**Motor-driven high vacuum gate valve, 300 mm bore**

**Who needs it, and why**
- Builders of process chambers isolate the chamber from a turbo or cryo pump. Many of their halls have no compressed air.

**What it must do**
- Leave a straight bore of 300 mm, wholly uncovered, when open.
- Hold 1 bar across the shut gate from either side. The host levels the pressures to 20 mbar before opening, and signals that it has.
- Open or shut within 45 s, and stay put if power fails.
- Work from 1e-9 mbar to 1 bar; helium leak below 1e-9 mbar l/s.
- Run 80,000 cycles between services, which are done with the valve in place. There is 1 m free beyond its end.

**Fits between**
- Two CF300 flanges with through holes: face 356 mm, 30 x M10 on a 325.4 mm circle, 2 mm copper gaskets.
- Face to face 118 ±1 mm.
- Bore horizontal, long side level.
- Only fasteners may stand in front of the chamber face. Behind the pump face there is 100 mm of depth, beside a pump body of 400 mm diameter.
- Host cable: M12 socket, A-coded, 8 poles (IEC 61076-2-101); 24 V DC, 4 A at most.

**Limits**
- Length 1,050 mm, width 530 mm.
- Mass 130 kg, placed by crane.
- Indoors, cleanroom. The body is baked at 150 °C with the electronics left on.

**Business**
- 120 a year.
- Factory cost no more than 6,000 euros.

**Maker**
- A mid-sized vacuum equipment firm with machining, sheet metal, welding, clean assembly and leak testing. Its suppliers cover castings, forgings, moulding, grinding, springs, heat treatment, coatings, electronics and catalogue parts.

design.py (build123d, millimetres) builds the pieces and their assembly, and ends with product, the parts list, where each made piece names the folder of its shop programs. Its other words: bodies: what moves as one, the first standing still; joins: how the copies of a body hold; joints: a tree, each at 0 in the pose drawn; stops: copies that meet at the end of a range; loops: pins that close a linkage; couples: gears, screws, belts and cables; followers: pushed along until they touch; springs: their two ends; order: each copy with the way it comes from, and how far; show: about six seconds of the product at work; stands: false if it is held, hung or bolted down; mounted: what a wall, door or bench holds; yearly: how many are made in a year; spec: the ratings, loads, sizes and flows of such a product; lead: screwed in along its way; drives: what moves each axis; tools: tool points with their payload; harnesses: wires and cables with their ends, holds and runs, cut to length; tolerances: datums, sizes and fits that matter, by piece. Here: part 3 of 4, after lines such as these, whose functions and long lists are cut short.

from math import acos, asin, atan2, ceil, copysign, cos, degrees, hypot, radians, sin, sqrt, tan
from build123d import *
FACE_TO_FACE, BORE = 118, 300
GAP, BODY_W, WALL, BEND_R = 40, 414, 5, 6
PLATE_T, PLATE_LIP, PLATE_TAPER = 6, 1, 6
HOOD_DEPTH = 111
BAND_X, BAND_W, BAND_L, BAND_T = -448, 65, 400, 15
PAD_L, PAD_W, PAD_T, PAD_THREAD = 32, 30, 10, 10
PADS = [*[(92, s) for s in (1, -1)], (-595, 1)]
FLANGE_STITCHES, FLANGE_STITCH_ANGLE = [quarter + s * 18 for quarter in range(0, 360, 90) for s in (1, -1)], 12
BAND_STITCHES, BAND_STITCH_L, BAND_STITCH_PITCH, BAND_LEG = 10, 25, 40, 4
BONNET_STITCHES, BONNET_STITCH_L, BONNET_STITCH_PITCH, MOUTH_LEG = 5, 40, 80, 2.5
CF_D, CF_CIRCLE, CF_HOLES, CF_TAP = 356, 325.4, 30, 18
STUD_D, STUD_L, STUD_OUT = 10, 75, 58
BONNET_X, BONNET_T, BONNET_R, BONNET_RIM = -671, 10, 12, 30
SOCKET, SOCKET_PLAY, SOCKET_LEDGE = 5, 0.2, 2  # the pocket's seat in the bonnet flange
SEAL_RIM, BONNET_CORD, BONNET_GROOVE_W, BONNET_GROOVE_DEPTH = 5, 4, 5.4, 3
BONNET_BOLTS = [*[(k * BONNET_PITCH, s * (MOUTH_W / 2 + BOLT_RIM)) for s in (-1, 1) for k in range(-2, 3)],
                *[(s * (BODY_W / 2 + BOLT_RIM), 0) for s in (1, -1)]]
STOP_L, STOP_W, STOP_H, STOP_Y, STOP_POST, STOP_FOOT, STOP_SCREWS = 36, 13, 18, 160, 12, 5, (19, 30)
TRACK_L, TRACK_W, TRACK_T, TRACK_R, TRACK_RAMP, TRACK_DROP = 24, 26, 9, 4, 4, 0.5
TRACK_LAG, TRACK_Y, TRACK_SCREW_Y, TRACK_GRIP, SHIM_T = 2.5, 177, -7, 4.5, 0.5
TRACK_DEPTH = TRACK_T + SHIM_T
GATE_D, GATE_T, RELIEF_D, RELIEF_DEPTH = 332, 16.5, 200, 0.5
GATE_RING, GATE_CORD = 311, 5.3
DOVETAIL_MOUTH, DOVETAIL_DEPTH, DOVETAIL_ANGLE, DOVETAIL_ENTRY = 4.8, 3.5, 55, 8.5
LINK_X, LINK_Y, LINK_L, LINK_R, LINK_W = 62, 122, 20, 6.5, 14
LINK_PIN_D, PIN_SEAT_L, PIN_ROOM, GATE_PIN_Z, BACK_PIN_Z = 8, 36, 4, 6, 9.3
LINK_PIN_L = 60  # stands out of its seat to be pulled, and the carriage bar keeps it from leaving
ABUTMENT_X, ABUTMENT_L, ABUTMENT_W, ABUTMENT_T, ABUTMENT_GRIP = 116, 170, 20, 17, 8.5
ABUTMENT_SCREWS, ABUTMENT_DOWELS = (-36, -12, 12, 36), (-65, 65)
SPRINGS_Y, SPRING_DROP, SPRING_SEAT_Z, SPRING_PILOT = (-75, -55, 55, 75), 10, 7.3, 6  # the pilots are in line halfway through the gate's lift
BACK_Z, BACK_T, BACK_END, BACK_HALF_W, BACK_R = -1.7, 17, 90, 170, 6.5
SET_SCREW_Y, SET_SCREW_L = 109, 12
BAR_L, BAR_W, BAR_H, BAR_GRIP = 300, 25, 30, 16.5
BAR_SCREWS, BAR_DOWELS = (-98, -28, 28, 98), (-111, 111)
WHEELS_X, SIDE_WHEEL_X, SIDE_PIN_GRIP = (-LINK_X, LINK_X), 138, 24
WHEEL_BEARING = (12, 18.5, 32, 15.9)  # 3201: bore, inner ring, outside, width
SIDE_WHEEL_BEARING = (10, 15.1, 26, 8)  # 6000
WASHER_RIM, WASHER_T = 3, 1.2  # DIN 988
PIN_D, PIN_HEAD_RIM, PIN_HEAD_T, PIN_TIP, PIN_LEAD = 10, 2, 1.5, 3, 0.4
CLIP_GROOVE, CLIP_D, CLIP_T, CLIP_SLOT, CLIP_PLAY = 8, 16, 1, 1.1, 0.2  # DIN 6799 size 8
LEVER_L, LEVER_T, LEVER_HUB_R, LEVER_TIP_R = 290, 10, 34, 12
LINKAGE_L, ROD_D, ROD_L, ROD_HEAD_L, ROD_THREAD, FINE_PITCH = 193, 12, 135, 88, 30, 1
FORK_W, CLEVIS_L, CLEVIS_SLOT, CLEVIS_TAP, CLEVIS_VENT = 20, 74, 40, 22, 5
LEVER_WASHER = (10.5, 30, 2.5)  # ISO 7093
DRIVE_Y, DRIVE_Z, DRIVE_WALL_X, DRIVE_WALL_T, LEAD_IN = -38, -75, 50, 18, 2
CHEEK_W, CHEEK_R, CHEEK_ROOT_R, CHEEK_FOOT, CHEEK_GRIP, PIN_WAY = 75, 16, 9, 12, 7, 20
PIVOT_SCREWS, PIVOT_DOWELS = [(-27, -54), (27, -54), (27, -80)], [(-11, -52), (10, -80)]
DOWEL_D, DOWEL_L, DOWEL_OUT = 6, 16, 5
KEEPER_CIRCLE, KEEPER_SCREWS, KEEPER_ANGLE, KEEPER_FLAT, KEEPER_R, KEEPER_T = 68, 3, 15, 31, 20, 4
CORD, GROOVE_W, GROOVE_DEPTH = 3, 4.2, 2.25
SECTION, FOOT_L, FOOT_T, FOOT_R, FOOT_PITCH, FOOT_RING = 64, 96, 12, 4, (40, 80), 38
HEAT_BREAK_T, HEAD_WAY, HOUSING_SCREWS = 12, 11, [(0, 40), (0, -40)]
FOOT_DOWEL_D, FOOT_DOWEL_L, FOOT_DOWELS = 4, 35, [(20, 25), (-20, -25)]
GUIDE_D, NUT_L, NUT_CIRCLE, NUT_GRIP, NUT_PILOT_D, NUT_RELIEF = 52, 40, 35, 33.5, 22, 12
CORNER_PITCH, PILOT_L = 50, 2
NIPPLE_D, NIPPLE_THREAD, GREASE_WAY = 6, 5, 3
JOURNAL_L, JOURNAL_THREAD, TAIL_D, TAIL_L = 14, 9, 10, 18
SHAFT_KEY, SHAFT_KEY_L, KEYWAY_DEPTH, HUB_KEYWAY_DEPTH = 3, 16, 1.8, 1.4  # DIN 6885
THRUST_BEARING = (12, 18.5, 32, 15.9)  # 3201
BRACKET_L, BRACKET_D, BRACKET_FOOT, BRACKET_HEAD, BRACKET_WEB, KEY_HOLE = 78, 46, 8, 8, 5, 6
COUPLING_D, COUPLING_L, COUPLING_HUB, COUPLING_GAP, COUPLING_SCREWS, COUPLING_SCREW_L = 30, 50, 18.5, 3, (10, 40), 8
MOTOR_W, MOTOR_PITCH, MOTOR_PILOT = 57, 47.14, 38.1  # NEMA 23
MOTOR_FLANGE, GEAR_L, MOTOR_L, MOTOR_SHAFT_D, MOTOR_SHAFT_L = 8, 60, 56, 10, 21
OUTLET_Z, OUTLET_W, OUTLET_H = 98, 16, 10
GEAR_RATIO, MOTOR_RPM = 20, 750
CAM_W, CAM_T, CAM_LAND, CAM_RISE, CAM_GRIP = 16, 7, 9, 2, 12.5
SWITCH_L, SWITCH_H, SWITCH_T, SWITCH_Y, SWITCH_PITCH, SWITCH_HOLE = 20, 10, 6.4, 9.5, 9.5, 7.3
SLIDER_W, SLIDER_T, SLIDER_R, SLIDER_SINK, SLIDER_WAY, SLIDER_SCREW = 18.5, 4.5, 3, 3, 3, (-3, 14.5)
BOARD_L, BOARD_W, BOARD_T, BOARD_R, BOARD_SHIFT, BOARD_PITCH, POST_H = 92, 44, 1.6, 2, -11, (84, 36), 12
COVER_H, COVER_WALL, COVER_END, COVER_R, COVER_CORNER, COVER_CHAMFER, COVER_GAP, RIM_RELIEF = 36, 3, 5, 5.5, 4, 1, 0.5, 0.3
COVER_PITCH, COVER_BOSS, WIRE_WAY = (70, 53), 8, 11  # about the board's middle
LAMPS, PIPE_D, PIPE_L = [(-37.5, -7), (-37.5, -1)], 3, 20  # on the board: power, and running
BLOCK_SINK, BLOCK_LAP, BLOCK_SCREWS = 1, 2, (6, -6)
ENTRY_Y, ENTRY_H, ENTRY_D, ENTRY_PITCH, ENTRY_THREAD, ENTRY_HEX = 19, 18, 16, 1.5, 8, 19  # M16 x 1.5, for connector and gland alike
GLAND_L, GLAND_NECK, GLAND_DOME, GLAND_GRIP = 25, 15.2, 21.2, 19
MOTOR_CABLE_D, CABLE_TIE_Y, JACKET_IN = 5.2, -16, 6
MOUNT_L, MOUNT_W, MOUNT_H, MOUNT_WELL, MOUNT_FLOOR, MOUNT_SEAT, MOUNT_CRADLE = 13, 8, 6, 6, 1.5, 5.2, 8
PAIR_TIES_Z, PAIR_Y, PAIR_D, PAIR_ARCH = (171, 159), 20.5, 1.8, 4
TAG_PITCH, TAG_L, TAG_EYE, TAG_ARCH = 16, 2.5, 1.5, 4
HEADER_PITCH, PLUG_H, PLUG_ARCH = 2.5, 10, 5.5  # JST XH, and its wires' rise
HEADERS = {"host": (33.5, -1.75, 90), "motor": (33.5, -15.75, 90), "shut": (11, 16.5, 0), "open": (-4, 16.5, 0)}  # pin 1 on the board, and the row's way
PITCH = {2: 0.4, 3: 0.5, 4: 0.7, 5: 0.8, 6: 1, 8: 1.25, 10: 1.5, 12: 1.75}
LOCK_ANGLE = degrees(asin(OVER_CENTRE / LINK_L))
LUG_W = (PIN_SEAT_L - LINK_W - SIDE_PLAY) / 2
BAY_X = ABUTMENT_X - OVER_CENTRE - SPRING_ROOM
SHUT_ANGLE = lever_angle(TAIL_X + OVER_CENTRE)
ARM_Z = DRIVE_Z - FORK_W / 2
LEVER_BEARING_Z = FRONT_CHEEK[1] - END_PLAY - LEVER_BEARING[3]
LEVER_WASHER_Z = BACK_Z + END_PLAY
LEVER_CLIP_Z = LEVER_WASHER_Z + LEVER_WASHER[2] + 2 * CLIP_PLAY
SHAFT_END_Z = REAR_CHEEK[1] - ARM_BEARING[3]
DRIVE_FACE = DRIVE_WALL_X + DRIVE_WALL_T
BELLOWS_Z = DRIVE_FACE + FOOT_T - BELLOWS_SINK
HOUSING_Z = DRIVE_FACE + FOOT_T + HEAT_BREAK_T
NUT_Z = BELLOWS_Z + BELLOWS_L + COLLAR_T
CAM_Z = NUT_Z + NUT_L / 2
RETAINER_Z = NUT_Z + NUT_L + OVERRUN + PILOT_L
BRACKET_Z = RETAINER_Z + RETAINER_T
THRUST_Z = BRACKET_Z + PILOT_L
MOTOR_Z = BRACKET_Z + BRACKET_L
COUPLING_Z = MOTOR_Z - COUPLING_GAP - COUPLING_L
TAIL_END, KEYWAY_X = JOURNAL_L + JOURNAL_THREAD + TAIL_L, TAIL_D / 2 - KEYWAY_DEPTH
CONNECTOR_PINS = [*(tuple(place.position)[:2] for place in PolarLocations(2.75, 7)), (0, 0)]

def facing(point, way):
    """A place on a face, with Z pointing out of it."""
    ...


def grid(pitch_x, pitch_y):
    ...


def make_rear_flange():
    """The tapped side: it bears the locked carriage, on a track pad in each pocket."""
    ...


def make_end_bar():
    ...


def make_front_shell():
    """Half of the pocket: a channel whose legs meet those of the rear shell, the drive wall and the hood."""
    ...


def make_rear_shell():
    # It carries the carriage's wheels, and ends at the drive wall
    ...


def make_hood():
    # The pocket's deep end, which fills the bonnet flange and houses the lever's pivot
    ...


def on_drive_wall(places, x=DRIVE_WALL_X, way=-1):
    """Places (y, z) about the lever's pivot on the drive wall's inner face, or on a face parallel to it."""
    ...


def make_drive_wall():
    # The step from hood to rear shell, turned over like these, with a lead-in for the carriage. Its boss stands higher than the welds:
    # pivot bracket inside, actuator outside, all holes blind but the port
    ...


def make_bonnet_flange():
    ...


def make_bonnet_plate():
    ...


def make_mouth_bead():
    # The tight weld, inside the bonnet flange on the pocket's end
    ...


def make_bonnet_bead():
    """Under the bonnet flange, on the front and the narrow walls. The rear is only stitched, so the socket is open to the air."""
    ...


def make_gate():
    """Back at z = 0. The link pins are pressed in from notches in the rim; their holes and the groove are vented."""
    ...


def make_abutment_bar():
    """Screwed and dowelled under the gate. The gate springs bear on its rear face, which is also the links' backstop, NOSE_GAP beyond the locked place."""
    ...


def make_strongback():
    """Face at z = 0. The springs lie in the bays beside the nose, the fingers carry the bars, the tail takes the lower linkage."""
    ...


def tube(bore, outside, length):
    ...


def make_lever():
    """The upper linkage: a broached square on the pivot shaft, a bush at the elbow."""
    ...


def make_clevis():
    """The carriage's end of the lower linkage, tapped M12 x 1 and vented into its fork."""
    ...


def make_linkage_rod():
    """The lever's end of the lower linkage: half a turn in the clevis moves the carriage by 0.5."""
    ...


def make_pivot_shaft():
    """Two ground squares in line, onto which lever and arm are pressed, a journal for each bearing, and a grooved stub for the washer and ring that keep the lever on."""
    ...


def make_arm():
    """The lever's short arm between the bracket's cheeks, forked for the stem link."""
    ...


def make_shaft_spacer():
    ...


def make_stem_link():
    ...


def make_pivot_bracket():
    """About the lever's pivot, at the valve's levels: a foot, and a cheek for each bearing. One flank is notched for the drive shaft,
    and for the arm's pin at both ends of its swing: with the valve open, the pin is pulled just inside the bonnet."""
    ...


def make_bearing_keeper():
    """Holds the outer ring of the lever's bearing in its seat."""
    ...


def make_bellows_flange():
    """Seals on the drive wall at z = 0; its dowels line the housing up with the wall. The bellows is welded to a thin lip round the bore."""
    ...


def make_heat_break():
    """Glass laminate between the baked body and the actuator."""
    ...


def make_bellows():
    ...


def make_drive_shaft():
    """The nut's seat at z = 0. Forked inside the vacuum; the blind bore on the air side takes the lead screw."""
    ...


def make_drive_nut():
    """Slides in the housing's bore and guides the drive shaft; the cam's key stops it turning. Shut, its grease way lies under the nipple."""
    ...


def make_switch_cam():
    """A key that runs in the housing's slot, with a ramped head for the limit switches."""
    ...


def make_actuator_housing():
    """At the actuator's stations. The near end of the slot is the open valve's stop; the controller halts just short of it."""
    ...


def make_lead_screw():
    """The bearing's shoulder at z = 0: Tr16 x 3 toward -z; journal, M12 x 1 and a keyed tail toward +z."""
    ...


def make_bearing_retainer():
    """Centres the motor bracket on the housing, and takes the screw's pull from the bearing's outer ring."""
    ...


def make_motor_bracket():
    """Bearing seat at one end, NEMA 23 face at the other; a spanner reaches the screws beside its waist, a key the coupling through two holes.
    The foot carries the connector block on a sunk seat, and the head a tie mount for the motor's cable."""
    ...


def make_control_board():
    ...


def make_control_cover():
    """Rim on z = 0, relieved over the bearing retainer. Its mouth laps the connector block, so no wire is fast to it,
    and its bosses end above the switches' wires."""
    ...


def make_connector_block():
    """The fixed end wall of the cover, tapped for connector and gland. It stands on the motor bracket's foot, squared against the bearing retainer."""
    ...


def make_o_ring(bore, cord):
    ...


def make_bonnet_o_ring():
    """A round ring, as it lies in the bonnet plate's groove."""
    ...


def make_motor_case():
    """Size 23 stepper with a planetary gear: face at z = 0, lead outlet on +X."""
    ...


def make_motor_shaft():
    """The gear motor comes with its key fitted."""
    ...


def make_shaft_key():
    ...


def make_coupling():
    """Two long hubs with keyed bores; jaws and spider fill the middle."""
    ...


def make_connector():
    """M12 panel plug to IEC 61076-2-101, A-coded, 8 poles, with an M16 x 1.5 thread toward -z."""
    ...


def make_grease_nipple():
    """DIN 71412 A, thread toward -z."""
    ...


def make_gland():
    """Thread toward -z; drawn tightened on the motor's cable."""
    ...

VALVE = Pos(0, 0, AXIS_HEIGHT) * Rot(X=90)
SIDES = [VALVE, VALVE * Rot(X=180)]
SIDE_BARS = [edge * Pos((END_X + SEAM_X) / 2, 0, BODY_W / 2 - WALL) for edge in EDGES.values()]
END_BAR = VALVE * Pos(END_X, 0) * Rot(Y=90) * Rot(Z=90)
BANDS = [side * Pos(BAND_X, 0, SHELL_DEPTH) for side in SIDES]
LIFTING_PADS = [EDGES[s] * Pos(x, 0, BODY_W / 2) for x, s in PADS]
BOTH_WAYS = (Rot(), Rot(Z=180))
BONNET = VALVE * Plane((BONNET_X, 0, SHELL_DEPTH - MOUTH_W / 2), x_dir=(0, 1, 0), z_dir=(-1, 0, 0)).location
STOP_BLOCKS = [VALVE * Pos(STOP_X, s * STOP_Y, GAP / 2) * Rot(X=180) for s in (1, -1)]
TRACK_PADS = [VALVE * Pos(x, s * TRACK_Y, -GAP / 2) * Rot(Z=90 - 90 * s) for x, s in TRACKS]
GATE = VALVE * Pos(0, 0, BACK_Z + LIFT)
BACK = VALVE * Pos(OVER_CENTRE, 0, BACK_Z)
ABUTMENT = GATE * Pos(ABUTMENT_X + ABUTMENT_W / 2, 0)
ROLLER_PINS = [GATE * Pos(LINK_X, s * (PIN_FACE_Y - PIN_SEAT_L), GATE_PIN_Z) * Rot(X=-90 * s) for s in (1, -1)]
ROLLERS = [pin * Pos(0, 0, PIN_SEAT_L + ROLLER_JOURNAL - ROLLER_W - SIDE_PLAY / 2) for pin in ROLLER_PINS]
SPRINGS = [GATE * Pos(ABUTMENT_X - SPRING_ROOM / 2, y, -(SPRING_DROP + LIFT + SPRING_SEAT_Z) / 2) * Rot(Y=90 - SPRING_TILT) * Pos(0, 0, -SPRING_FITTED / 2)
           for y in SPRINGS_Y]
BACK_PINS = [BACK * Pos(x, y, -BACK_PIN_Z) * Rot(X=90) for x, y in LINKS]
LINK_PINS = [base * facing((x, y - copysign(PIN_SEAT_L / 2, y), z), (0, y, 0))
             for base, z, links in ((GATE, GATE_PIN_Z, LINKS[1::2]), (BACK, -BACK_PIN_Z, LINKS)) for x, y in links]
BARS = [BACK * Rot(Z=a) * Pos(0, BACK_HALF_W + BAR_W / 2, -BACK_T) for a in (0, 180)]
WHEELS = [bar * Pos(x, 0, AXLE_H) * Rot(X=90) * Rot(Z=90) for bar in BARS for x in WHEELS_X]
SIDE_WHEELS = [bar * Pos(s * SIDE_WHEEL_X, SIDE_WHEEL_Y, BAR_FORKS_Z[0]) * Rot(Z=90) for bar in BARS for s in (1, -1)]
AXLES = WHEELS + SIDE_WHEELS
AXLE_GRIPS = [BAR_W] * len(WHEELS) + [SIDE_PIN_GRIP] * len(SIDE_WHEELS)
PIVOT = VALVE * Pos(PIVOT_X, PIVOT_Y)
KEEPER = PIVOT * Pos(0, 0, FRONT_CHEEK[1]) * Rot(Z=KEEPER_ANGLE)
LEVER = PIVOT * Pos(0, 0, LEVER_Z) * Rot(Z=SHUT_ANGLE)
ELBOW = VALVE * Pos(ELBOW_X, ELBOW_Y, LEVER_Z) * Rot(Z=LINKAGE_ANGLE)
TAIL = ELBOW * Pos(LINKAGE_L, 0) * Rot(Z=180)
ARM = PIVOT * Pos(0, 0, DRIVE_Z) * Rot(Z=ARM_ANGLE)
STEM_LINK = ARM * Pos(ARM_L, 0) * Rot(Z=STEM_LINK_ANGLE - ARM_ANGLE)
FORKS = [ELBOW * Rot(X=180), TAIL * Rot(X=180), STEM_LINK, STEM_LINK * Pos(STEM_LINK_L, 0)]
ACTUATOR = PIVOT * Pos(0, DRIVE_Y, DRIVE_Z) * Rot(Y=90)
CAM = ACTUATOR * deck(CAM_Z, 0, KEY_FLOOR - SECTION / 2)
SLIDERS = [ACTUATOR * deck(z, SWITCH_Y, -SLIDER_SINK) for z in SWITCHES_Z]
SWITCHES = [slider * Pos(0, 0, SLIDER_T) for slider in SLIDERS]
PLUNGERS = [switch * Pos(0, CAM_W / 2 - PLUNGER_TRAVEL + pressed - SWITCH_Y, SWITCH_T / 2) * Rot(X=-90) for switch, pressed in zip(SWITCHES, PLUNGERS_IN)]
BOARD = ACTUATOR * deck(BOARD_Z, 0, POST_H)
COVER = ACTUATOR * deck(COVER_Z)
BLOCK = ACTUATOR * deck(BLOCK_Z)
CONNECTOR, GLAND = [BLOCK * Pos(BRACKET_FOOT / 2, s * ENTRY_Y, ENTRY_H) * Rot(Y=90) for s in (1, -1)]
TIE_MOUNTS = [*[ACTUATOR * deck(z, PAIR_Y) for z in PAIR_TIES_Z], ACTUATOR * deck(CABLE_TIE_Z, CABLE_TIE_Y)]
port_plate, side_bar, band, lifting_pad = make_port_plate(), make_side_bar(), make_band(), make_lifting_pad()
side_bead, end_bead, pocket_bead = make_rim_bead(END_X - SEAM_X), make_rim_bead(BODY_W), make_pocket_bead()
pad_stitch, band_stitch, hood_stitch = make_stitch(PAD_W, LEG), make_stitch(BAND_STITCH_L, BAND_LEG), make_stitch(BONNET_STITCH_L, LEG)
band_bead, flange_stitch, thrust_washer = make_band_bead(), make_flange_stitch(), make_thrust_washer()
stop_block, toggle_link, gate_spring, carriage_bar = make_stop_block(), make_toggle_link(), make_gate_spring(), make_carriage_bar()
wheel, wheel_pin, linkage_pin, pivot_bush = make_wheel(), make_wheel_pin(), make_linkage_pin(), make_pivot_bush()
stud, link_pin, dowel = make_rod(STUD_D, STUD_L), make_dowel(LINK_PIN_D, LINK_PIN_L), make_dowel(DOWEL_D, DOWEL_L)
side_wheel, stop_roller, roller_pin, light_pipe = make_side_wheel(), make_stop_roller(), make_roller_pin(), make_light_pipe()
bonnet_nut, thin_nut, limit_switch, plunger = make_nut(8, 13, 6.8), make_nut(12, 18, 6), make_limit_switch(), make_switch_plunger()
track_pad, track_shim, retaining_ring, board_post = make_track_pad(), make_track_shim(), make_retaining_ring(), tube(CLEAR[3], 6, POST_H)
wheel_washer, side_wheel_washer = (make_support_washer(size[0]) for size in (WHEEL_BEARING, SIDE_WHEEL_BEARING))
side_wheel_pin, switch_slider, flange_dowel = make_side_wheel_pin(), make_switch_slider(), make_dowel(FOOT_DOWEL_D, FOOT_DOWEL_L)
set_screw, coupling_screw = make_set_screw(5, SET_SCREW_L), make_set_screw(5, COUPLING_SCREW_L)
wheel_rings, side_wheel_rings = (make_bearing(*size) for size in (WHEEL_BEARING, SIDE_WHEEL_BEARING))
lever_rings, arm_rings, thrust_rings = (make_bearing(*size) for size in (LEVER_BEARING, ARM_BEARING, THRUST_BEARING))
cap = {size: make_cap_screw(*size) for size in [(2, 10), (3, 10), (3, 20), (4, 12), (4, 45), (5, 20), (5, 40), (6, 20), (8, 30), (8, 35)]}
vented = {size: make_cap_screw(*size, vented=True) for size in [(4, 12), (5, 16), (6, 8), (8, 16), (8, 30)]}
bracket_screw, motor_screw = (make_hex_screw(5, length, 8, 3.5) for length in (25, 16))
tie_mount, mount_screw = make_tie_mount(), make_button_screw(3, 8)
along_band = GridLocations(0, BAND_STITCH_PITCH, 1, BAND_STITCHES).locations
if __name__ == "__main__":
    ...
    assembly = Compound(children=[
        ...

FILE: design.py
        SIDES[1] * Pos(0, 0, FACE_TO_FACE / 2) * make_rear_flange(),  # Rear flange-1
        *[side * Pos(0, 0, GAP / 2) * port_plate for side in SIDES],  # Port plate
        *[place * side_bar for place in SIDE_BARS],  # Side bar
        END_BAR * make_end_bar(),  # End bar-1
        SIDES[0] * make_front_shell(),  # Front shell-1
        SIDES[1] * make_rear_shell(),  # Rear shell-1
        SIDES[1] * make_drive_wall(),  # Drive wall-1
        SIDES[1] * make_hood(),  # Hood-1
        *[place * band for place in BANDS],  # Band
        *[place * lifting_pad for place in LIFTING_PADS],  # Lifting pad
        *[place * Pos(0, 0, WALL) * turn * side_bead for place in SIDE_BARS for turn in BOTH_WAYS],  # Side weld
        *[END_BAR * Pos(0, 0, WALL) * turn * end_bead for turn in BOTH_WAYS],  # End weld
        *[side * pocket_bead for side in SIDES],  # Pocket weld
        *[place * turn * Pos(PAD_L / 2, 0) * pad_stitch for place in LIFTING_PADS for turn in BOTH_WAYS],  # Pad weld
        *[side * Pos(0, 0, GAP / 2 + PLATE_T) * Rot(Z=a) * flange_stitch for side in SIDES for a in FLANGE_STITCHES],  # Flange weld
        *[place * turn * step * Pos(BAND_W / 2, 0) * band_stitch for place in BANDS for turn in BOTH_WAYS for step in along_band],  # Band weld
        *[place * turn * band_bead for place in BANDS for turn in BOTH_WAYS],  # Band end weld
        BONNET * make_bonnet_bead(),  # Bonnet weld-1
        BONNET * Pos(0, 0, SOCKET) * make_mouth_bead(),  # Mouth weld-1
        *[SIDES[1] * Pos(BONNET_X, 0, HOOD_DEPTH) * step * hood_stitch for step in GridLocations(0, BONNET_STITCH_PITCH, 1, BONNET_STITCHES)],  # Hood weld
        *[VALVE * Pos(0, 0, FACE_TO_FACE / 2 + STUD_OUT) * place * stud for place in PolarLocations(CF_CIRCLE / 2, CF_HOLES)],  # Stud
        BONNET * make_bonnet_flange(),  # Bonnet flange-1
        BONNET * Pos(0, 0, BONNET_T) * make_bonnet_plate(),  # Bonnet plate-1
        BONNET * Pos(0, 0, BONNET_T + BONNET_GROOVE_DEPTH / 2) * make_bonnet_o_ring(),  # Bonnet O-ring-1
        *[BONNET * Pos(x, y, 2 * BONNET_T) * cap[8, 30] for x, y in BONNET_BOLTS],  # Bonnet screw
        *[BONNET * Pos(x, y) * Rot(X=180) * bonnet_nut for x, y in BONNET_BOLTS],  # Bonnet nut

        GATE * make_gate(),  # Gate-1
        GATE * Pos(0, 0, GATE_T - DOVETAIL_DEPTH + GATE_CORD / 2) * make_o_ring(GATE_RING, GATE_CORD),  # Gate O-ring-1
        ABUTMENT * make_abutment_bar(),  # Abutment bar-1
        *[ABUTMENT * Pos(0, y, -ABUTMENT_GRIP) * Rot(X=180) * vented[5, 16] for y in ABUTMENT_SCREWS],  # Vented gate screw
        *[ABUTMENT * Pos(0, y, DOWEL_OUT - DOWEL_L) * dowel for y in ABUTMENT_DOWELS],  # Dowel
        *[place * roller_pin for place in ROLLER_PINS],  # Roller pin
        *[place * stop_roller for place in ROLLERS],  # Stop roller
        *[place * gate_spring for place in SPRINGS],  # Gate spring
        *[BACK * facing((BAY_X, y, -SPRING_SEAT_Z), (1, 0, 0)) * vented[SPRING_PILOT, 8] for y in SPRINGS_Y],  # Vented pilot screw
        *[GATE * facing((ABUTMENT_X, y, -SPRING_DROP), (-1, 0, 0)) * vented[SPRING_PILOT, 8] for y in SPRINGS_Y],  # Vented pilot screw
        *[place * Rot(Z=90 + LOCK_ANGLE) * toggle_link for place in BACK_PINS],  # Toggle link
        *[place * link_pin for place in LINK_PINS],  # Link pin
        BACK * make_strongback(),  # Strongback-1
        *[BACK * facing((x, y, -BACK_PIN_Z), (x, 0, 0)) * set_screw for x, y in grid(2 * (LINK_X + SET_SCREW_L) + LINK_PIN_D, 2 * SET_SCREW_Y)],  # Set screw
        *[bar * carriage_bar for bar in BARS],  # Carriage bar
        *[bar * Pos(x, BAR_GRIP - BAR_W / 2, BACK_T / 2) * Rot(X=-90) * vented[8, 30] for bar in BARS for x in BAR_SCREWS],  # Vented bar screw
        *[bar * Pos(x, -BAR_W / 2 - DOWEL_OUT, BACK_T / 2) * Rot(X=-90) * dowel for bar in BARS for x in BAR_DOWELS],  # Dowel
        *[place * wheel for place in WHEELS],  # Wheel
        *[place * side_wheel for place in SIDE_WHEELS],  # Side wheel
        *[place * Pos(0, 0, -WHEEL_BEARING[3] / 2) * wheel_rings[0] for place in WHEELS],  # Wheel bearing inner ring
        *[place * Pos(0, 0, -WHEEL_BEARING[3] / 2) * wheel_rings[1] for place in WHEELS],  # Wheel bearing outer ring
        *[place * Pos(0, 0, -SIDE_WHEEL_BEARING[3] / 2) * side_wheel_rings[0] for place in SIDE_WHEELS],  # Side wheel bearing inner ring
        *[place * Pos(0, 0, -SIDE_WHEEL_BEARING[3] / 2) * side_wheel_rings[1] for place in SIDE_WHEELS],  # Side wheel bearing outer ring
        *[place * Rot(X=a) * Pos(0, 0, WHEEL_BEARING[3] / 2) * wheel_washer for place in WHEELS for a in (0, 180)],  # Wheel washer
        *[place * Rot(X=a) * Pos(0, 0, SIDE_WHEEL_BEARING[3] / 2) * side_wheel_washer for place in SIDE_WHEELS for a in (0, 180)],  # Side wheel washer
        *[place * Pos(0, 0, BAR_W / 2) * wheel_pin for place in WHEELS],  # Wheel pin
        *[place * Pos(0, 0, SIDE_PIN_GRIP / 2) * side_wheel_pin for place in SIDE_WHEELS],  # Side wheel pin
        *[place * Pos(0, 0, -grip / 2 - CLIP_PLAY - CLIP_T) * retaining_ring for place, grip in zip(AXLES, AXLE_GRIPS)],  # Retaining ring

        LEVER * make_lever(),  # Lever-1
        *[place * pivot_bush for place in (ELBOW, TAIL)],  # Pivot bush
        *[place * Rot(X=a) * Pos(0, 0, LEVER_T / 2) * thrust_washer for place in (ELBOW, TAIL) for a in (0, 180)],  # Thrust washer
        ELBOW * make_linkage_rod(),  # Linkage rod-1
        TAIL * make_clevis(),  # Clevis-1
        TAIL * Pos(CLEVIS_L, 0) * Rot(0, 90, 90) * thin_nut,  # Jam nut-1
        *[place * Pos(0, 0, FORK_W / 2) * linkage_pin for place in FORKS],  # Linkage pin
        *[place * Pos(0, 0, -FORK_W / 2 - CLIP_PLAY - CLIP_T) * retaining_ring for place in FORKS],  # Retaining ring
        PIVOT * Rot(Z=SHUT_ANGLE) * make_pivot_shaft(),  # Pivot shaft-1
        PIVOT * Pos(0, 0, LEVER_WASHER_Z) * tube(*LEVER_WASHER),  # Lever washer-1
        PIVOT * Pos(0, 0, LEVER_CLIP_Z) * retaining_ring,  # Retaining ring-13
        ARM * make_arm(),  # Arm-1
        PIVOT * Pos(0, 0, ARM_Z) * Rot(X=180) * make_shaft_spacer(),  # Shaft spacer-1
        STEM_LINK * make_stem_link(),  # Stem link-1
        PIVOT * make_pivot_bracket(),  # Pivot bracket-1
        *[PIVOT * place * vented[8, 16] for place in on_drive_wall(PIVOT_SCREWS, DRIVE_WALL_X - CHEEK_GRIP)],  # Vented pivot screw
        *[PIVOT * place * dowel for place in on_drive_wall(PIVOT_DOWELS, DRIVE_WALL_X + DOWEL_OUT)],  # Dowel
        PIVOT * Pos(0, 0, LEVER_BEARING_Z) * lever_rings[0],  # Lever bearing inner ring-1
        PIVOT * Pos(0, 0, LEVER_BEARING_Z) * lever_rings[1],  # Lever bearing outer ring-1
        PIVOT * Pos(0, 0, SHAFT_END_Z) * arm_rings[0],  # Arm bearing inner ring-1
        PIVOT * Pos(0, 0, SHAFT_END_Z) * arm_rings[1],  # Arm bearing outer ring-1
        KEEPER * make_bearing_keeper(),  # Bearing keeper-1
        *[KEEPER * Pos(0, 0, KEEPER_T) * place * cap[4, 12] for place in PolarLocations(KEEPER_CIRCLE / 2, KEEPER_SCREWS)],  # Keeper screw

        ACTUATOR * Pos(0, 0, DRIVE_FACE) * make_bellows_flange(),  # Bellows flange-1
        ACTUATOR * Pos(0, 0, DRIVE_FACE + GROOVE_DEPTH / 2) * make_o_ring(FOOT_RING, CORD),  # Flange O-ring-1
        *[ACTUATOR * Pos(x, y, DRIVE_FACE + FOOT_T) * cap[6, 20] for x, y in grid(*FOOT_PITCH)],  # Flange screw
        *[ACTUATOR * Pos(x, y, DRIVE_FACE - DOWEL_OUT) * flange_dowel for x, y in FOOT_DOWELS],  # Flange dowel
        ACTUATOR * Pos(0, 0, DRIVE_FACE + FOOT_T) * make_heat_break(),  # Heat break-1
        ACTUATOR * Pos(0, 0, BELLOWS_Z) * make_bellows(),  # Bellows-1
        ACTUATOR * Pos(0, 0, NUT_Z) * make_drive_shaft(),  # Drive shaft-1
        ACTUATOR * Pos(0, 0, NUT_Z) * make_drive_nut(),  # Drive nut-1

        ACTUATOR * Pos(-NUT_CIRCLE / 2, 0, NUT_Z - DOWEL_OUT) * dowel,  # Dowel-9
        *[ACTUATOR * Pos(0, 0, NUT_Z + NUT_GRIP) * place * cap[5, 40] for place in PolarLocations(NUT_CIRCLE / 2, 4, start_angle=45)],  # Collar screw
        CAM * make_switch_cam(),  # Switch cam-1
        CAM * Pos(0, 0, CAM_GRIP) * cap[5, 20],  # Cam screw-1
        ACTUATOR * make_actuator_housing(),  # Actuator housing-1
        ACTUATOR * facing((0, SECTION / 2, CAM_Z), (0, 1, 0)) * make_grease_nipple(),  # Grease nipple-1
        *[ACTUATOR * Pos(x, y, HOUSING_Z + FOOT_T) * cap[8, 35] for x, y in HOUSING_SCREWS],  # Housing screw
        ACTUATOR * Pos(0, 0, THRUST_Z) * make_lead_screw(),  # Lead screw-1
        ACTUATOR * Pos(0, 0, THRUST_Z) * thrust_rings[0],  # Thrust bearing inner ring-1
        ACTUATOR * Pos(0, 0, THRUST_Z) * thrust_rings[1],  # Thrust bearing outer ring-1
        ACTUATOR * Pos(0, 0, THRUST_Z + THRUST_BEARING[3]) * thin_nut,  # Lock nut-1
        ACTUATOR * Pos(0, 0, RETAINER_Z) * make_bearing_retainer(),  # Bearing retainer-1
        ACTUATOR * Pos(0, 0, BRACKET_Z) * make_motor_bracket(),  # Motor bracket-1
        *[ACTUATOR * Pos(x, y, BRACKET_Z + BRACKET_FOOT) * bracket_screw for x, y in grid(CORNER_PITCH, CORNER_PITCH)],  # Bracket screw
        ACTUATOR * Pos(KEYWAY_X, 0, THRUST_Z + TAIL_END - SHAFT_KEY_L) * make_shaft_key(),  # Shaft key-1
        ACTUATOR * Pos(0, 0, COUPLING_Z) * make_coupling(),  # Coupling-1
        *[ACTUATOR * facing((KEYWAY_X + SHAFT_KEY + COUPLING_SCREW_L, 0, COUPLING_Z + z), (1, 0, 0)) * coupling_screw for z in COUPLING_SCREWS],  # Coupling screw
        ACTUATOR * Pos(0, 0, MOTOR_Z) * make_motor_case(),  # Motor case-1
        ACTUATOR * Pos(0, 0, MOTOR_Z) * make_motor_shaft(),  # Motor shaft-1
        *[ACTUATOR * Pos(x, y, MOTOR_Z - BRACKET_HEAD) * Rot(X=180) * motor_screw for x, y in grid(MOTOR_PITCH, MOTOR_PITCH)],  # Motor screw

        *[place * switch_slider for place in SLIDERS],  # Switch slider
        *[place * Pos(*SLIDER_SCREW) * cap[3, 10] for place in SWITCHES],  # Slider screw
        *[place * limit_switch for place in SWITCHES],  # Limit switch
        *[place * plunger for place in PLUNGERS],  # Switch plunger
        *[place * Pos(s * SWITCH_PITCH / 2, SWITCH_HOLE, SWITCH_T) * cap[2, 10] for place in SWITCHES for s in (1, -1)],  # Switch screw
        *[BOARD * Pos(x, y, -POST_H) * board_post for x, y in grid(*BOARD_PITCH)],  # Board spacer
        BOARD * make_control_board(),  # Control board-1
        *[BOARD * Pos(x, y, BOARD_T) * cap[3, 20] for x, y in grid(*BOARD_PITCH)],  # Board screw
        COVER * make_control_cover(),  # Control cover-1
        *[COVER * Pos(BOARD_SHIFT + x, y, COVER_H) * cap[4, 45] for x, y in grid(*COVER_PITCH)],  # Cover screw
        *[BOARD * Pos(x, y, COVER_H - POST_H) * light_pipe for x, y in LAMPS],  # Light pipe
        BLOCK * make_connector_block(),  # Connector block-1
        *[BLOCK * Pos(0, y, COVER_H) * cap[4, 45] for y in BLOCK_SCREWS],  # Cover screw
        CONNECTOR * make_connector(),  # Connector-1
        GLAND * make_gland(),  # Gland-1
        *[place * tie_mount for place in TIE_MOUNTS],  # Tie mount
        *[place * Pos(0, 0, MOUNT_FLOOR) * mount_screw for place in TIE_MOUNTS],  # Mount screw

        *[place * stop_block for place in STOP_BLOCKS],  # Stop block
        *[place * Pos(STOP_POST / 2, 0, -DOWEL_OUT) * dowel for place in STOP_BLOCKS],  # Dowel
        *[place * Pos(x, 0, STOP_FOOT) * vented[4, 12] for place in STOP_BLOCKS for x in STOP_SCREWS],  # Vented body screw
        *[place * Pos(0, 0, -TRACK_DEPTH) * track_shim for place in TRACK_PADS],  # Track shim
        *[place * track_pad for place in TRACK_PADS],  # Track pad
        *[place * Pos(0, TRACK_SCREW_Y, TRACK_GRIP - TRACK_T) * vented[4, 12] for place in TRACK_PADS],  # Vented body screw
    ])


# The product

def point(place, x=0, y=0, z=0):
    return [round(c, 4) for c in (place * Pos(x, y, z)).position]


def way(place, x=0, y=0, z=0):
    return [round(c, 6) for c in (place * Pos(x, y, z)).position - place.position]


def copies(piece, last, first=1):
    return [f"{piece}-{n}" for n in range(first, last + 1)]


def batches(piece, size, count=2):
    return [copies(piece, (n + 1) * size, n * size + 1) for n in range(count)]


def made(names, material, finish):
    return {name: {"folder": name.lower().replace(" ", "_"), "material": material, "finish": finish} for name in names}


def stainless(name):
    return {"bought": name, "material": "stainless steel 304", "finish": "stainless steel"}


def vented_screw(d, length):
    return {**stainless(f"vented socket cap screw for vacuum, M{d} x {length}, silver plated"), "threads": [thread(True, d, PITCH[d], [0, 0, 0], [0, 0, -length])]}


def seal(name):
    return {"bought": name, "material": "rubber FKM", "finish": "black rubber"}


def bearing(piece, name):
    return {f"{piece} {ring} ring": {"bought": name, "material": "stainless steel 440C", "finish": "stainless steel"} for ring in ("inner", "outer")}


def rings(piece, n=1):
    return [f"{piece} inner ring-{n}", f"{piece} outer ring-{n}"]


def thread(male, d, pitch, start, end):
    return {"male": male, "d": d, "pitch": pitch, "from": start, "to": end}


def seal_face(*at, **more):
    return {"at": list(at), "ra": 0.8, **more}


def pin_seats(z):
    return [{"at": [x, y, z], "position": 0.1} for x, y in grid(2 * LINK_X, 2 * LINK_Y - PIN_SEAT_L + LUG_W)]


def hinge(name, on, place, **more):
    return {"name": name, "type": "hinge", "on": on, "moves": name, "at": point(place), "axis": way(place, z=1), **more}


def slide(name, place, axis, limits):
    return {"name": name, "type": "slide", "on": "body", "moves": name, "at": point(place), "axis": axis, "range": limits}


def put(names, source=None, travel=0):
    step = {"put": [names] if isinstance(names, str) else names}
    return {**step, "from": source, "travel": travel} if source else step


def put_aside(names, along, source, travel):
    """Comes in from the side, then goes the last way along the valve."""
    return {**put(names), "path": [[along, 0, 0], [c * travel for c in source]]}


def group(name, *steps):
    return {"group": name, "steps": list(steps)}


def put_inside(names, side, source):
    """Comes in by the port opposite its wall, and goes out between the walls to the upper or the lower side."""
    return {**put(names), "path": [[c * GAP / 2 for c in source], [0, 0, -side * STOP_Y], [c * FACE_TO_FACE for c in source]]}


def wheel_steps(axle):
    """The wheel of that axle has its bearing pressed in, and goes into its bar with two washers, a pin and a retaining ring."""
    place, (kind, n) = AXLES[axle - 1], WHEEL_SETS[axle - 1]
    axis, slot = way(place, z=1), way(place, x=1)
    return [group(f"wheel {axle}", put(f"{kind}-{n}"), put(rings(f"{kind} bearing", n), axis, 25),
                  put(f"{kind} washer-{2 * n - 1}", axis, 10), put(f"{kind} washer-{2 * n}", way(place, z=-1), 10)),
            put(f"@wheel {axle}", slot, 50), put(f"{kind} pin-{n}", axis, 40), put(f"Retaining ring-{axle}", way(place, x=-1), 15)]


def pin_steps(n, *onward):
    """Linkage pin n and its ring; onward: the pin's way out of the body, once it is clear of its fork."""
    place = FORKS[n - 1]
    return [{**put(f"Linkage pin-{n}"), "path": [way(place, z=25 if onward else 50), *onward]},
            put(f"Retaining ring-{len(AXLES) + n}", way(place, x=-1), 15)]


def over_plug(header, x, y, z):
    """A point so far from the middle of a plug's back, along the board's axes."""
    (pin_x, pin_y, angle), (_, pins) = HEADERS[header], PLUGS[header]
    return point(BOARD * Pos(pin_x + x, pin_y + y, BOARD_T + PLUG_H + z) * Rot(Z=angle), (pins - 1) * HEADER_PITCH / 2)


def over_tags(n, x, z=TAG_ARCH):
    """A point along the line through the eyes of switch n's tags, and so far above it."""
    return point(SWITCHES[n - 1], x, SWITCH_H + TAG_EYE, SWITCH_T / 2 + z)


def over_switch(n):
    """The far tag's wire is led over the switch's back, out of the way of the clamp screw's key."""
    return point(SWITCHES[n - 1], 0, SWITCH_H - TAG_EYE, SWITCH_T / 2 + TAG_ARCH + 0.5)


def board_plug(header, **more):
    return {"board": "Control board-1", "ref": PLUGS[header][0], "after": "Board screw-1", **more}


def tie(n, d):
    """Round a bundle of that diameter, in the cradle of tie mount n."""
    return {"tie": f"Tie mount-{n}", "at": point(TIE_MOUNTS[n - 1], z=MOUNT_SEAT + d / 2), "along": RIGHT}


def twisted(*via, **more):
    return {"via": list(via), "cover": "twisted", **more}


def round_the_board(header):
    """A pair's way up between the board's edge and the cover, and over into its plug."""
    return [over_plug(header, 2, 2 * PAIR_ARCH, -PAIR_ARCH), over_plug(header, 0, PAIR_ARCH, PAIR_ARCH + 1), PLUGS[header][0]]


def switch_harness(n, end, colour, runs, **holds):
    """A pair soldered into the eyes of the switch's tags. It keeps behind the switch, clear of cam and clamp screw,
    has slack for the slider's way, and is tied down before the board goes on."""
    plug, _ = PLUGS[end]
    tags = {tag: {"on": f"Limit switch-{n}", "by": "solder", "at": over_tags(n, s * TAG_PITCH / 2, 0), "out": REAR} for tag, s in (("COM", -1), ("NO", 1))}
    return {"name": f"{end.capitalize()} switch", "after": f"Slider screw-{n}",
            "ends": {**tags, plug: board_plug(end, keyed=f"{colour} wire, and a marker sleeve {end.upper()} as on the board")},
            "holds": {"tie": tie(n, PAIR_D), **holds},
            "runs": runs,
            "wires": [[f"{end.upper()}_SW", "NO.1", f"{plug}.1", f"AWG26 PTFE {colour}", SWITCH_AMPS],
                      ["GND", "COM.1", f"{plug}.2", "AWG26 PTFE black", SWITCH_AMPS]]}


FRONT, REAR, LEFT, RIGHT, ABOVE, BELOW = [0, -1, 0], [0, 1, 0], [-1, 0, 0], [1, 0, 0], [0, 0, 1], [0, 0, -1]
MOTOR = (f"NEMA 23 stepper gear motor with planetary gearbox {GEAR_RATIO}:1, 15 N m at its keyed shaft, 24 V; "
         "its motor holds 1.26 N m at 2.8 A a phase, 0.9 ohm, 2.5 mH")
SWITCH = "subminiature limit switch with spring plunger, 30 V 0.1 A"
WHEEL_SETS = [(kind, n) for kind, places in (("Wheel", WHEELS), ("Side wheel", SIDE_WHEELS)) for n in range(1, len(places) + 1)]
FLANGES = ["Port flange-1", "Rear flange-1"]
GATE_PIN_COPIES = ["Roller pin-1", "Link pin-1", "Roller pin-2", "Link pin-2"]
VACUUM_WALLS = [*FLANGES, *copies("Port plate", 2), *copies("Side bar", 2), "End bar-1", "Front shell-1", "Rear shell-1",
                "Hood-1", "Drive wall-1", "Bonnet flange-1", "Bonnet plate-1", "Bellows flange-1", "Bellows-1", "Drive shaft-1"]
DOWELS = {**dict(zip(["Abutment bar-1", *copies("Carriage bar", 2), "Pivot bracket-1"], batches("Dowel", 2, 4))),
          "Drive nut-1": ["Dowel-9"], "Stop block-1": ["Dowel-10"], "Stop block-2": ["Dowel-11"]}
SHELLS, BODY_SCREWS = ["Front shell-1", "Rear shell-1"], batches("Vented body screw", 2, 4)
SIDE_WELDS, PAD_WELDS, FLANGE_WELDS = batches("Side weld", 2), batches("Pad weld", 2, len(PADS)), batches("Flange weld", len(FLANGE_STITCHES))
BAND_WELDS = [sides + ends for sides, ends in zip(batches("Band weld", 2 * BAND_STITCHES), batches("Band end weld", 2))]
BEADS = {
    **dict(zip(copies("Side bar", 2), SIDE_WELDS)),
    **dict(zip(copies("Port plate", 2), FLANGE_WELDS)),
    **{shell: [*stitches, seam] for shell, stitches, seam in zip(SHELLS, BAND_WELDS, copies("Pocket weld", 2))},
    **dict(zip(copies("Lifting pad", len(PADS)), PAD_WELDS)),
    "End bar-1": copies("End weld", 2),
    "Hood-1": ["Bonnet weld-1", "Mouth weld-1", *copies("Hood weld", BONNET_STITCHES)],
}
# N m after the gear. At the board's current the motor pulls out at 8.5 in fast travel (7.5 with the supply 10% low), and at 11 at locking speed.
# Travel takes 3.5; locking takes 6.7, or 7.8 with dry pins
TRAVEL_TORQUE, LOCK_TORQUE = 6, 11

pieces = {
    **made(["Port plate", "Side bar", "End bar", "Front shell", "Rear shell", "Band", "Lifting pad", "Bonnet flange", "Bonnet plate",
            "Gate", "Abutment bar", "Strongback", "Carriage bar", "Lever", "Linkage rod", "Clevis", "Shaft spacer", "Hood", "Drive wall",
            "Pivot bracket", "Bearing keeper", "Bellows flange", "Drive shaft"], "stainless steel 304L", "stainless steel"),
    **made(["Port flange", "Rear flange"], "stainless steel 304L", "polished stainless steel"),
    **made(["Wheel", "Side wheel", "Wheel pin", "Side wheel pin", "Roller pin", "Linkage pin", "Pivot shaft", "Arm", "Bellows",
            "Stop block", "Track pad"], "stainless steel 17-4PH", "stainless steel"),
    **made(["Toggle link", "Stop roller", "Stem link", "Pivot bush"], "bronze CuAl10", "bronze"),
    **made(["Thrust washer"], "phosphor bronze", "bronze"),
    **made(["Drive nut"], "bronze CuSn12", "bronze"),
    **made(["Lead screw", "Switch cam"], "stainless steel 303", "stainless steel"),
    **made(["Gate spring", "Track shim"], "stainless steel 304", "stainless steel"),
    **made(["Heat break"], "GPO-3 laminate", "#9a3226 plastic"),
    **made(["Actuator housing", "Bearing retainer", "Motor bracket", "Control cover", "Connector block", "Switch slider"],
           "aluminium 6061-T6", "black anodised aluminium"),
    **made(["Control board"], "FR4", "green plastic"),
    **{f"{seam} weld": stainless(f"TIG filler rod ER308L 2.4, as laid at the {seam.lower()}")
       for seam in ("Side", "End", "Pocket", "Pad", "Flange", "Band", "Band end", "Bonnet", "Mouth", "Hood")},
    "Stud": stainless(f"ROD M{STUD_D}x{STUD_L}"),
    "Bonnet screw": stainless("ISO4762 M8x30"),
    "Bonnet nut": stainless("ISO4032 M8"),
    "Vented body screw": vented_screw(4, 12),
    "Vented gate screw": vented_screw(5, 16),
    "Vented pilot screw": vented_screw(SPRING_PILOT, 8),
    "Vented bar screw": vented_screw(8, 30),
    "Vented pivot screw": vented_screw(8, 16),
    "Set screw": stainless(f"ISO4026 M5x{SET_SCREW_L}"),
    "Dowel": stainless(f"ISO2338 {DOWEL_D}x{DOWEL_L}"),  # ordered with an air flat, which vents the blind seat; drawn round
    "Flange dowel": stainless(f"ISO2338 {FOOT_DOWEL_D}x{FOOT_DOWEL_L}"),
    "Link pin": stainless(f"ISO2338 {LINK_PIN_D}x{LINK_PIN_L}"),
    **{name: stainless(f"support washer DIN 988 {d} x {d + 2 * WASHER_RIM} x {WASHER_T}")
       for name, d in (("Wheel washer", WHEEL_BEARING[0]), ("Side wheel washer", SIDE_WHEEL_BEARING[0]))},
    "Lever washer": stainless(f"large washer ISO 7093, size {PIN_D}"),
    "Retaining ring": stainless(f"DIN6799 {CLIP_GROOVE}"),
    "Jam nut": stainless("ISO4035 M12x1"),  # this pitch is sold as DIN 439, like the lock nut's
    "Lock nut": stainless("ISO4035 M12x1"),  # set with thread lock
    "Keeper screw": stainless("ISO4762 M4x12"),
    "Flange screw": stainless("ISO4762 M6x20"),
    "Collar screw": stainless("ISO4762 M5x40"),
    "Cam screw": stainless("ISO4762 M5x20"),
    "Housing screw": stainless("ISO4762 M8x35"),
    "Bracket screw": stainless("ISO4017 M5x25"),
    "Motor screw": stainless("ISO4017 M5x16"),
    "Coupling screw": stainless(f"ISO4026 M5x{COUPLING_SCREW_L}"),  # set with thread lock
    "Switch screw": stainless("ISO4762 M2x10"),
    "Slider screw": stainless("ISO4762 M3x10"),  # set with thread lock
    "Board screw": stainless("ISO4762 M3x20"),
    "Cover screw": stainless("ISO4762 M4x45"),
    "Mount screw": stainless("ISO7380 M3x8"),
    "Board spacer": stainless(f"round spacer 6 x 3.2 x {POST_H}"),
    "Grease nipple": {**stainless(f"grease nipple DIN 71412 A, M{NIPPLE_D} x 1"),
                      "threads": [thread(True, NIPPLE_D, PITCH[NIPPLE_D], [0, 0, 0], [0, 0, -NIPPLE_THREAD])]},
    "Gate O-ring": seal(f"ORING {GATE_RING}x{GATE_CORD}"),
    "Bonnet O-ring": seal(f"O-ring 350 x {BONNET_CORD} FKM"),
    "Flange O-ring": seal(f"ORING {FOOT_RING}x{CORD}"),
    # Bearings in the vacuum are stainless and open; they and the pins of links and linkage have PFPE vacuum grease
    **bearing("Wheel bearing", "open stainless double row angular contact ball bearing 3201, 12 x 32 x 15.9"),
    **bearing("Side wheel bearing", "BEARING 6000"),
    **bearing("Lever bearing", "BEARING 6006"),
    **bearing("Arm bearing", "BEARING 6004"),
    **bearing("Thrust bearing", "double row angular contact ball bearing 3201, 12 x 32 x 15.9"),
    "Motor case": {"bought": MOTOR, "finish": "black paint", "material": "steel", "grams": 1650,
                   "threads": [thread(False, 5, PITCH[5], [x, y, 0], [x, y, MOTOR_FLANGE]) for x, y in grid(MOTOR_PITCH, MOTOR_PITCH)]},
    "Motor shaft": {"bought": MOTOR, "finish": "steel", "material": "steel", "grams": 20},
    "Shaft key": {"bought": f"parallel key DIN 6885 B {SHAFT_KEY} x {SHAFT_KEY} x {SHAFT_KEY_L}", "material": "steel C45", "finish": "steel"},
    "Coupling": {"bought": f"jaw coupling {COUPLING_D} x {COUPLING_L}, long steel hubs with keyed bores {TAIL_D}, 12.5 N m",
                 "finish": "steel", "material": "steel", "grams": 200,
                 "threads": [thread(False, 5, PITCH[5], [COUPLING_D / 2, 0, z], [TAIL_D / 2, 0, z]) for z in COUPLING_SCREWS]},
    "Limit switch": {"bought": SWITCH, "finish": "black plastic", "material": "PBT-GF30", "grams": 2},
    "Switch plunger": {"bought": SWITCH, "finish": "red plastic", "material": "acetal (POM)", "grams": 0.1},
    "Connector": {"bought": "M12 panel connector, male, A-coded, 8 poles, 30 V 2 A a pole, with its own leads AWG24",
                  "finish": "nickel", "material": "brass", "grams": 22,
                  "threads": [thread(True, ENTRY_D, ENTRY_PITCH, [0, 0, 0], [0, 0, -ENTRY_THREAD])]},
    "Gland": {"bought": f"GLAND M{ENTRY_D}"},  # clamps 4 to 8
    "Tie mount": {"bought": f"screw-on cable tie mount {MOUNT_L} x {MOUNT_W} for M3, heat-stabilised polyamide", "finish": "black plastic", "material": "PA6"},
    "Light pipe": {"bought": f"press-fit panel light pipe {PIPE_D} x {PIPE_L}", "finish": "clear", "material": "PC"},
}
pieces["Lead screw"]["threads"] = [thread(True, THRUST_BEARING[0], FINE_PITCH, [0, 0, JOURNAL_L], [0, 0, JOURNAL_L + JOURNAL_THREAD])]
pieces["Linkage rod"]["threads"] = [thread(True, ROD_D, FINE_PITCH, [ROD_L, 0, 0], [ROD_L - ROD_THREAD, 0, 0])]
pieces["Clevis"]["threads"] = [thread(False, ROD_D, FINE_PITCH, [CLEVIS_L, 0, 0], [CLEVIS_L - CLEVIS_TAP, 0, 0])]

bodies = {
    "body": ["Port flange-1"],
    "lead screw": ["Lead screw-1", "Thrust bearing inner ring-1", "Lock nut-1", "Shaft key-1", "Coupling-1", *copies("Coupling screw", 2),
                   "Motor shaft-1"],
    "stem": ["Drive shaft-1", "Drive nut-1", "Dowel-9", *copies("Collar screw", 4), "Switch cam-1", "Cam screw-1", "Linkage pin-4", "Retaining ring-12"],
    "stem link": ["Stem link-1"],
    "lever": ["Lever-1", "Pivot bush-1", "Pivot shaft-1", "Arm-1", "Shaft spacer-1", "Lever bearing inner ring-1",
              "Arm bearing inner ring-1", "Linkage pin-3", "Retaining ring-11", "Lever washer-1", "Retaining ring-13"],
    "lower linkage": ["Linkage rod-1", "Clevis-1", "Jam nut-1", *copies("Linkage pin", 2), *copies("Retaining ring", 10, 9),
                      *copies("Thrust washer", 4)],
    "carriage": ["Strongback-1", "Pivot bush-2", *copies("Link pin", 6, 3), *copies("Set screw", 4), *copies("Vented pilot screw", 4),
                 *copies("Gate spring", 4), *copies("Carriage bar", 2), *copies("Dowel", 6, 3), *copies("Vented bar screw", 8),
                 *[f"{kind} {part}-{n}" for kind, n in WHEEL_SETS for part in ("pin", "bearing inner ring")],
                 *copies("Wheel washer", 2 * len(WHEELS)), *copies("Side wheel washer", 2 * len(SIDE_WHEELS)), *copies("Retaining ring", len(AXLES))],
    **{f"toggle {n}": [f"Toggle link-{n}"] for n in (1, 2, 3, 4)},
    "gate": ["Gate-1", "Gate O-ring-1", *GATE_PIN_COPIES, "Abutment bar-1", *copies("Dowel", 2), *copies("Vented gate screw", 4),
             *copies("Vented pilot screw", 8, 5)],
    **{f"stop roller {n}": [f"Stop roller-{n}"] for n in (1, 2)},
    **{f"wheel {axle}": [f"{kind}-{n}", f"{kind} bearing outer ring-{n}"] for axle, (kind, n) in enumerate(WHEEL_SETS, 1)},
    "shut switch": ["Switch plunger-1"],
    "open switch": ["Switch plunger-2"],
}
AIR_SIDE = ("body", "lead screw", "stem", "shut switch", "open switch")
IN_VACUUM = [*[copy for name, body in bodies.items() if name not in AIR_SIDE for copy in body], "Linkage pin-4", "Retaining ring-12",
             *copies("Stop block", 2), *copies("Dowel", 11, 10), *copies("Track pad", 4), *copies("Track shim", 4), *copies("Vented body screw", 8),
             "Pivot bracket-1", *DOWELS["Pivot bracket-1"], *copies("Vented pivot screw", 3), "Bearing keeper-1",
             *copies("Keeper screw", 3), "Lever bearing outer ring-1", "Arm bearing outer ring-1", "Bonnet O-ring-1", "Flange O-ring-1"]

# Supply: 24 V DC, 2.5 A from the host, which limits it to 4 A, on two poles each way of connector X1, by J1 to the board's 4 A fuse, diode and
# stepper driver. X1's other four poles: the command (24 V opens, none shuts), the host's pressure interlock, and the signals "is open" and "is shut".
# Motor M1: 1.5 A rms a phase to travel, lock and unlock, 0.9 A on the last way to each end, from J2 by its four-core cable through the gland.
# Limit switches (shut on J3, open on J4): 5 V inputs of the board's controller behind 2k2, a pair each. J5 takes only the programmer.
# No wire crosses a joint or enters the vacuum. Ties are heat-stabilised, for 105 C.
PLUGS = {"host": ("J1", 8), "motor": ("J2", 4), "shut": ("J3", 2), "open": ("J4", 2)}
POLE_AMPS, PHASE_AMPS, INPUT_AMPS, OUTPUT_AMPS, SWITCH_AMPS = 1.25, 1.5, 0.001, 0.02, 0.002
HOST_LEADS = [  # from J1's pin 1 on: net, pole of X1, its colour to DIN 47100, current
    ("+24V", 2, "brown", POLE_AMPS), ("+24V", 8, "red", POLE_AMPS), ("GND", 1, "white", POLE_AMPS), ("GND", 7, "blue", POLE_AMPS),
    ("OPEN_IN", 3, "green", INPUT_AMPS), ("PERMIT_IN", 4, "yellow", INPUT_AMPS), ("IS_OPEN", 5, "grey", OUTPUT_AMPS), ("IS_SHUT", 6, "pink", OUTPUT_AMPS)]
MOTOR_CORES = [(1, "A1", "black"), (2, "A2", "green"), (3, "B2", "blue"), (4, "B1", "red")]

harnesses = [
    # The connector's own leads arch over the cam, and bow away from the shut switch's clamp screw. Their housing goes on once they are through the block
    {"name": "Host", "after": "Connector-1",
     "ends": {"X1": {"on": "Connector-1", "by": "lead", "at": point(CONNECTOR, z=-ENTRY_THREAD), "out": LEFT,
                     "pins": {str(pole): point(CONNECTOR, x, y, -ENTRY_THREAD) for pole, (x, y) in enumerate(CONNECTOR_PINS, 1)}},
              "J1": board_plug("host", fitted_in_place=True)},
     "runs": [{"via": ["X1", 58, over_plug("host", 26, 1, 1), over_plug("host", 8, -1, PLUG_ARCH), "J1"], "cover": "ties", "dressed": True}],
     "wires": [[net, f"X1.{pole}", f"J1.{pin}", f"AWG24 {colour}", amps] for pin, (net, pole, colour, amps) in enumerate(HOST_LEADS, 1)]},
    # The motor's own cable lies on the side away from the baked body. Its jacket ends just past the gland, inside the cover, and the cores go on twisted.
    # Their housing goes on after the gland; for a change of motor it passes the gland's tapped hole
    {"name": "Motor", "after": "Mount screw-3",
     "ends": {"M1": {"on": "Motor case-1", "by": "lead", "at": point(ACTUATOR, (MOTOR_W + OUTLET_H) / 2, 0, MOTOR_Z + OUTLET_Z), "out": LEFT},
              "jacket": {"by": "strip", "at": point(GLAND, z=-ENTRY_THREAD - JACKET_IN), "along": LEFT},
              "J2": board_plug("motor", fitted_in_place=True)},
     "holds": {"tie": tie(3, MOTOR_CABLE_D), "gland": {"by": "Gland-1", "at": point(GLAND, z=GLAND_GRIP), "along": LEFT}},
     "runs": [["M1", 106, point(TIE_MOUNTS[2], GEAR_L / 2, 0, 2 * MOUNT_H), "tie", 50, "gland", GLAND_GRIP + ENTRY_THREAD + JACKET_IN, "jacket"],
              twisted("jacket", 50, over_plug("motor", 24, -7, 2), over_plug("motor", 8, -3, PLUG_ARCH), "J2", dressed=True)],
     "cables": [{"kind": "4x0.34 PUR cable", "d": MOTOR_CABLE_D, "from": "M1", "to": "jacket",
                 "cores": [[net, str(pin), str(pin), colour, PHASE_AMPS] for pin, net, colour in MOTOR_CORES]}],
     "wires": [[net, f"jacket.{pin}", f"J2.{pin}", f"0.34 mm2 {colour}", PHASE_AMPS] for pin, net, colour in MOTOR_CORES]},
    switch_harness(1, "shut", "orange",
                   [["COM", 11, "fork"], ["NO", 28, over_switch(1), "fork"], twisted("fork", 19, "tie"),
                    twisted("tie", 39, point(TIE_MOUNTS[0], -6, 4, 11), *round_the_board("shut"))],
                   fork={"at": point(BOARD, BOARD_PITCH[0] / 2, (BOARD_W + 1) / 2, -TAG_ARCH), "along": LEFT}),
    switch_harness(2, "open", "violet",
                   [["COM", 31, over_switch(2), "tie"], ["NO", 15, over_tags(2, SWITCH_L / 2), "tie"],
                    twisted("tie", 45, point(TIE_MOUNTS[1], 4, 1, 7), point(TIE_MOUNTS[1], -1, 4, 10), *round_the_board("open"))]),
]

product = {
    "name": "Motorized high vacuum gate valve, CF300",
    "yearly": 120,
    "pieces": pieces,
    "bodies": bodies,
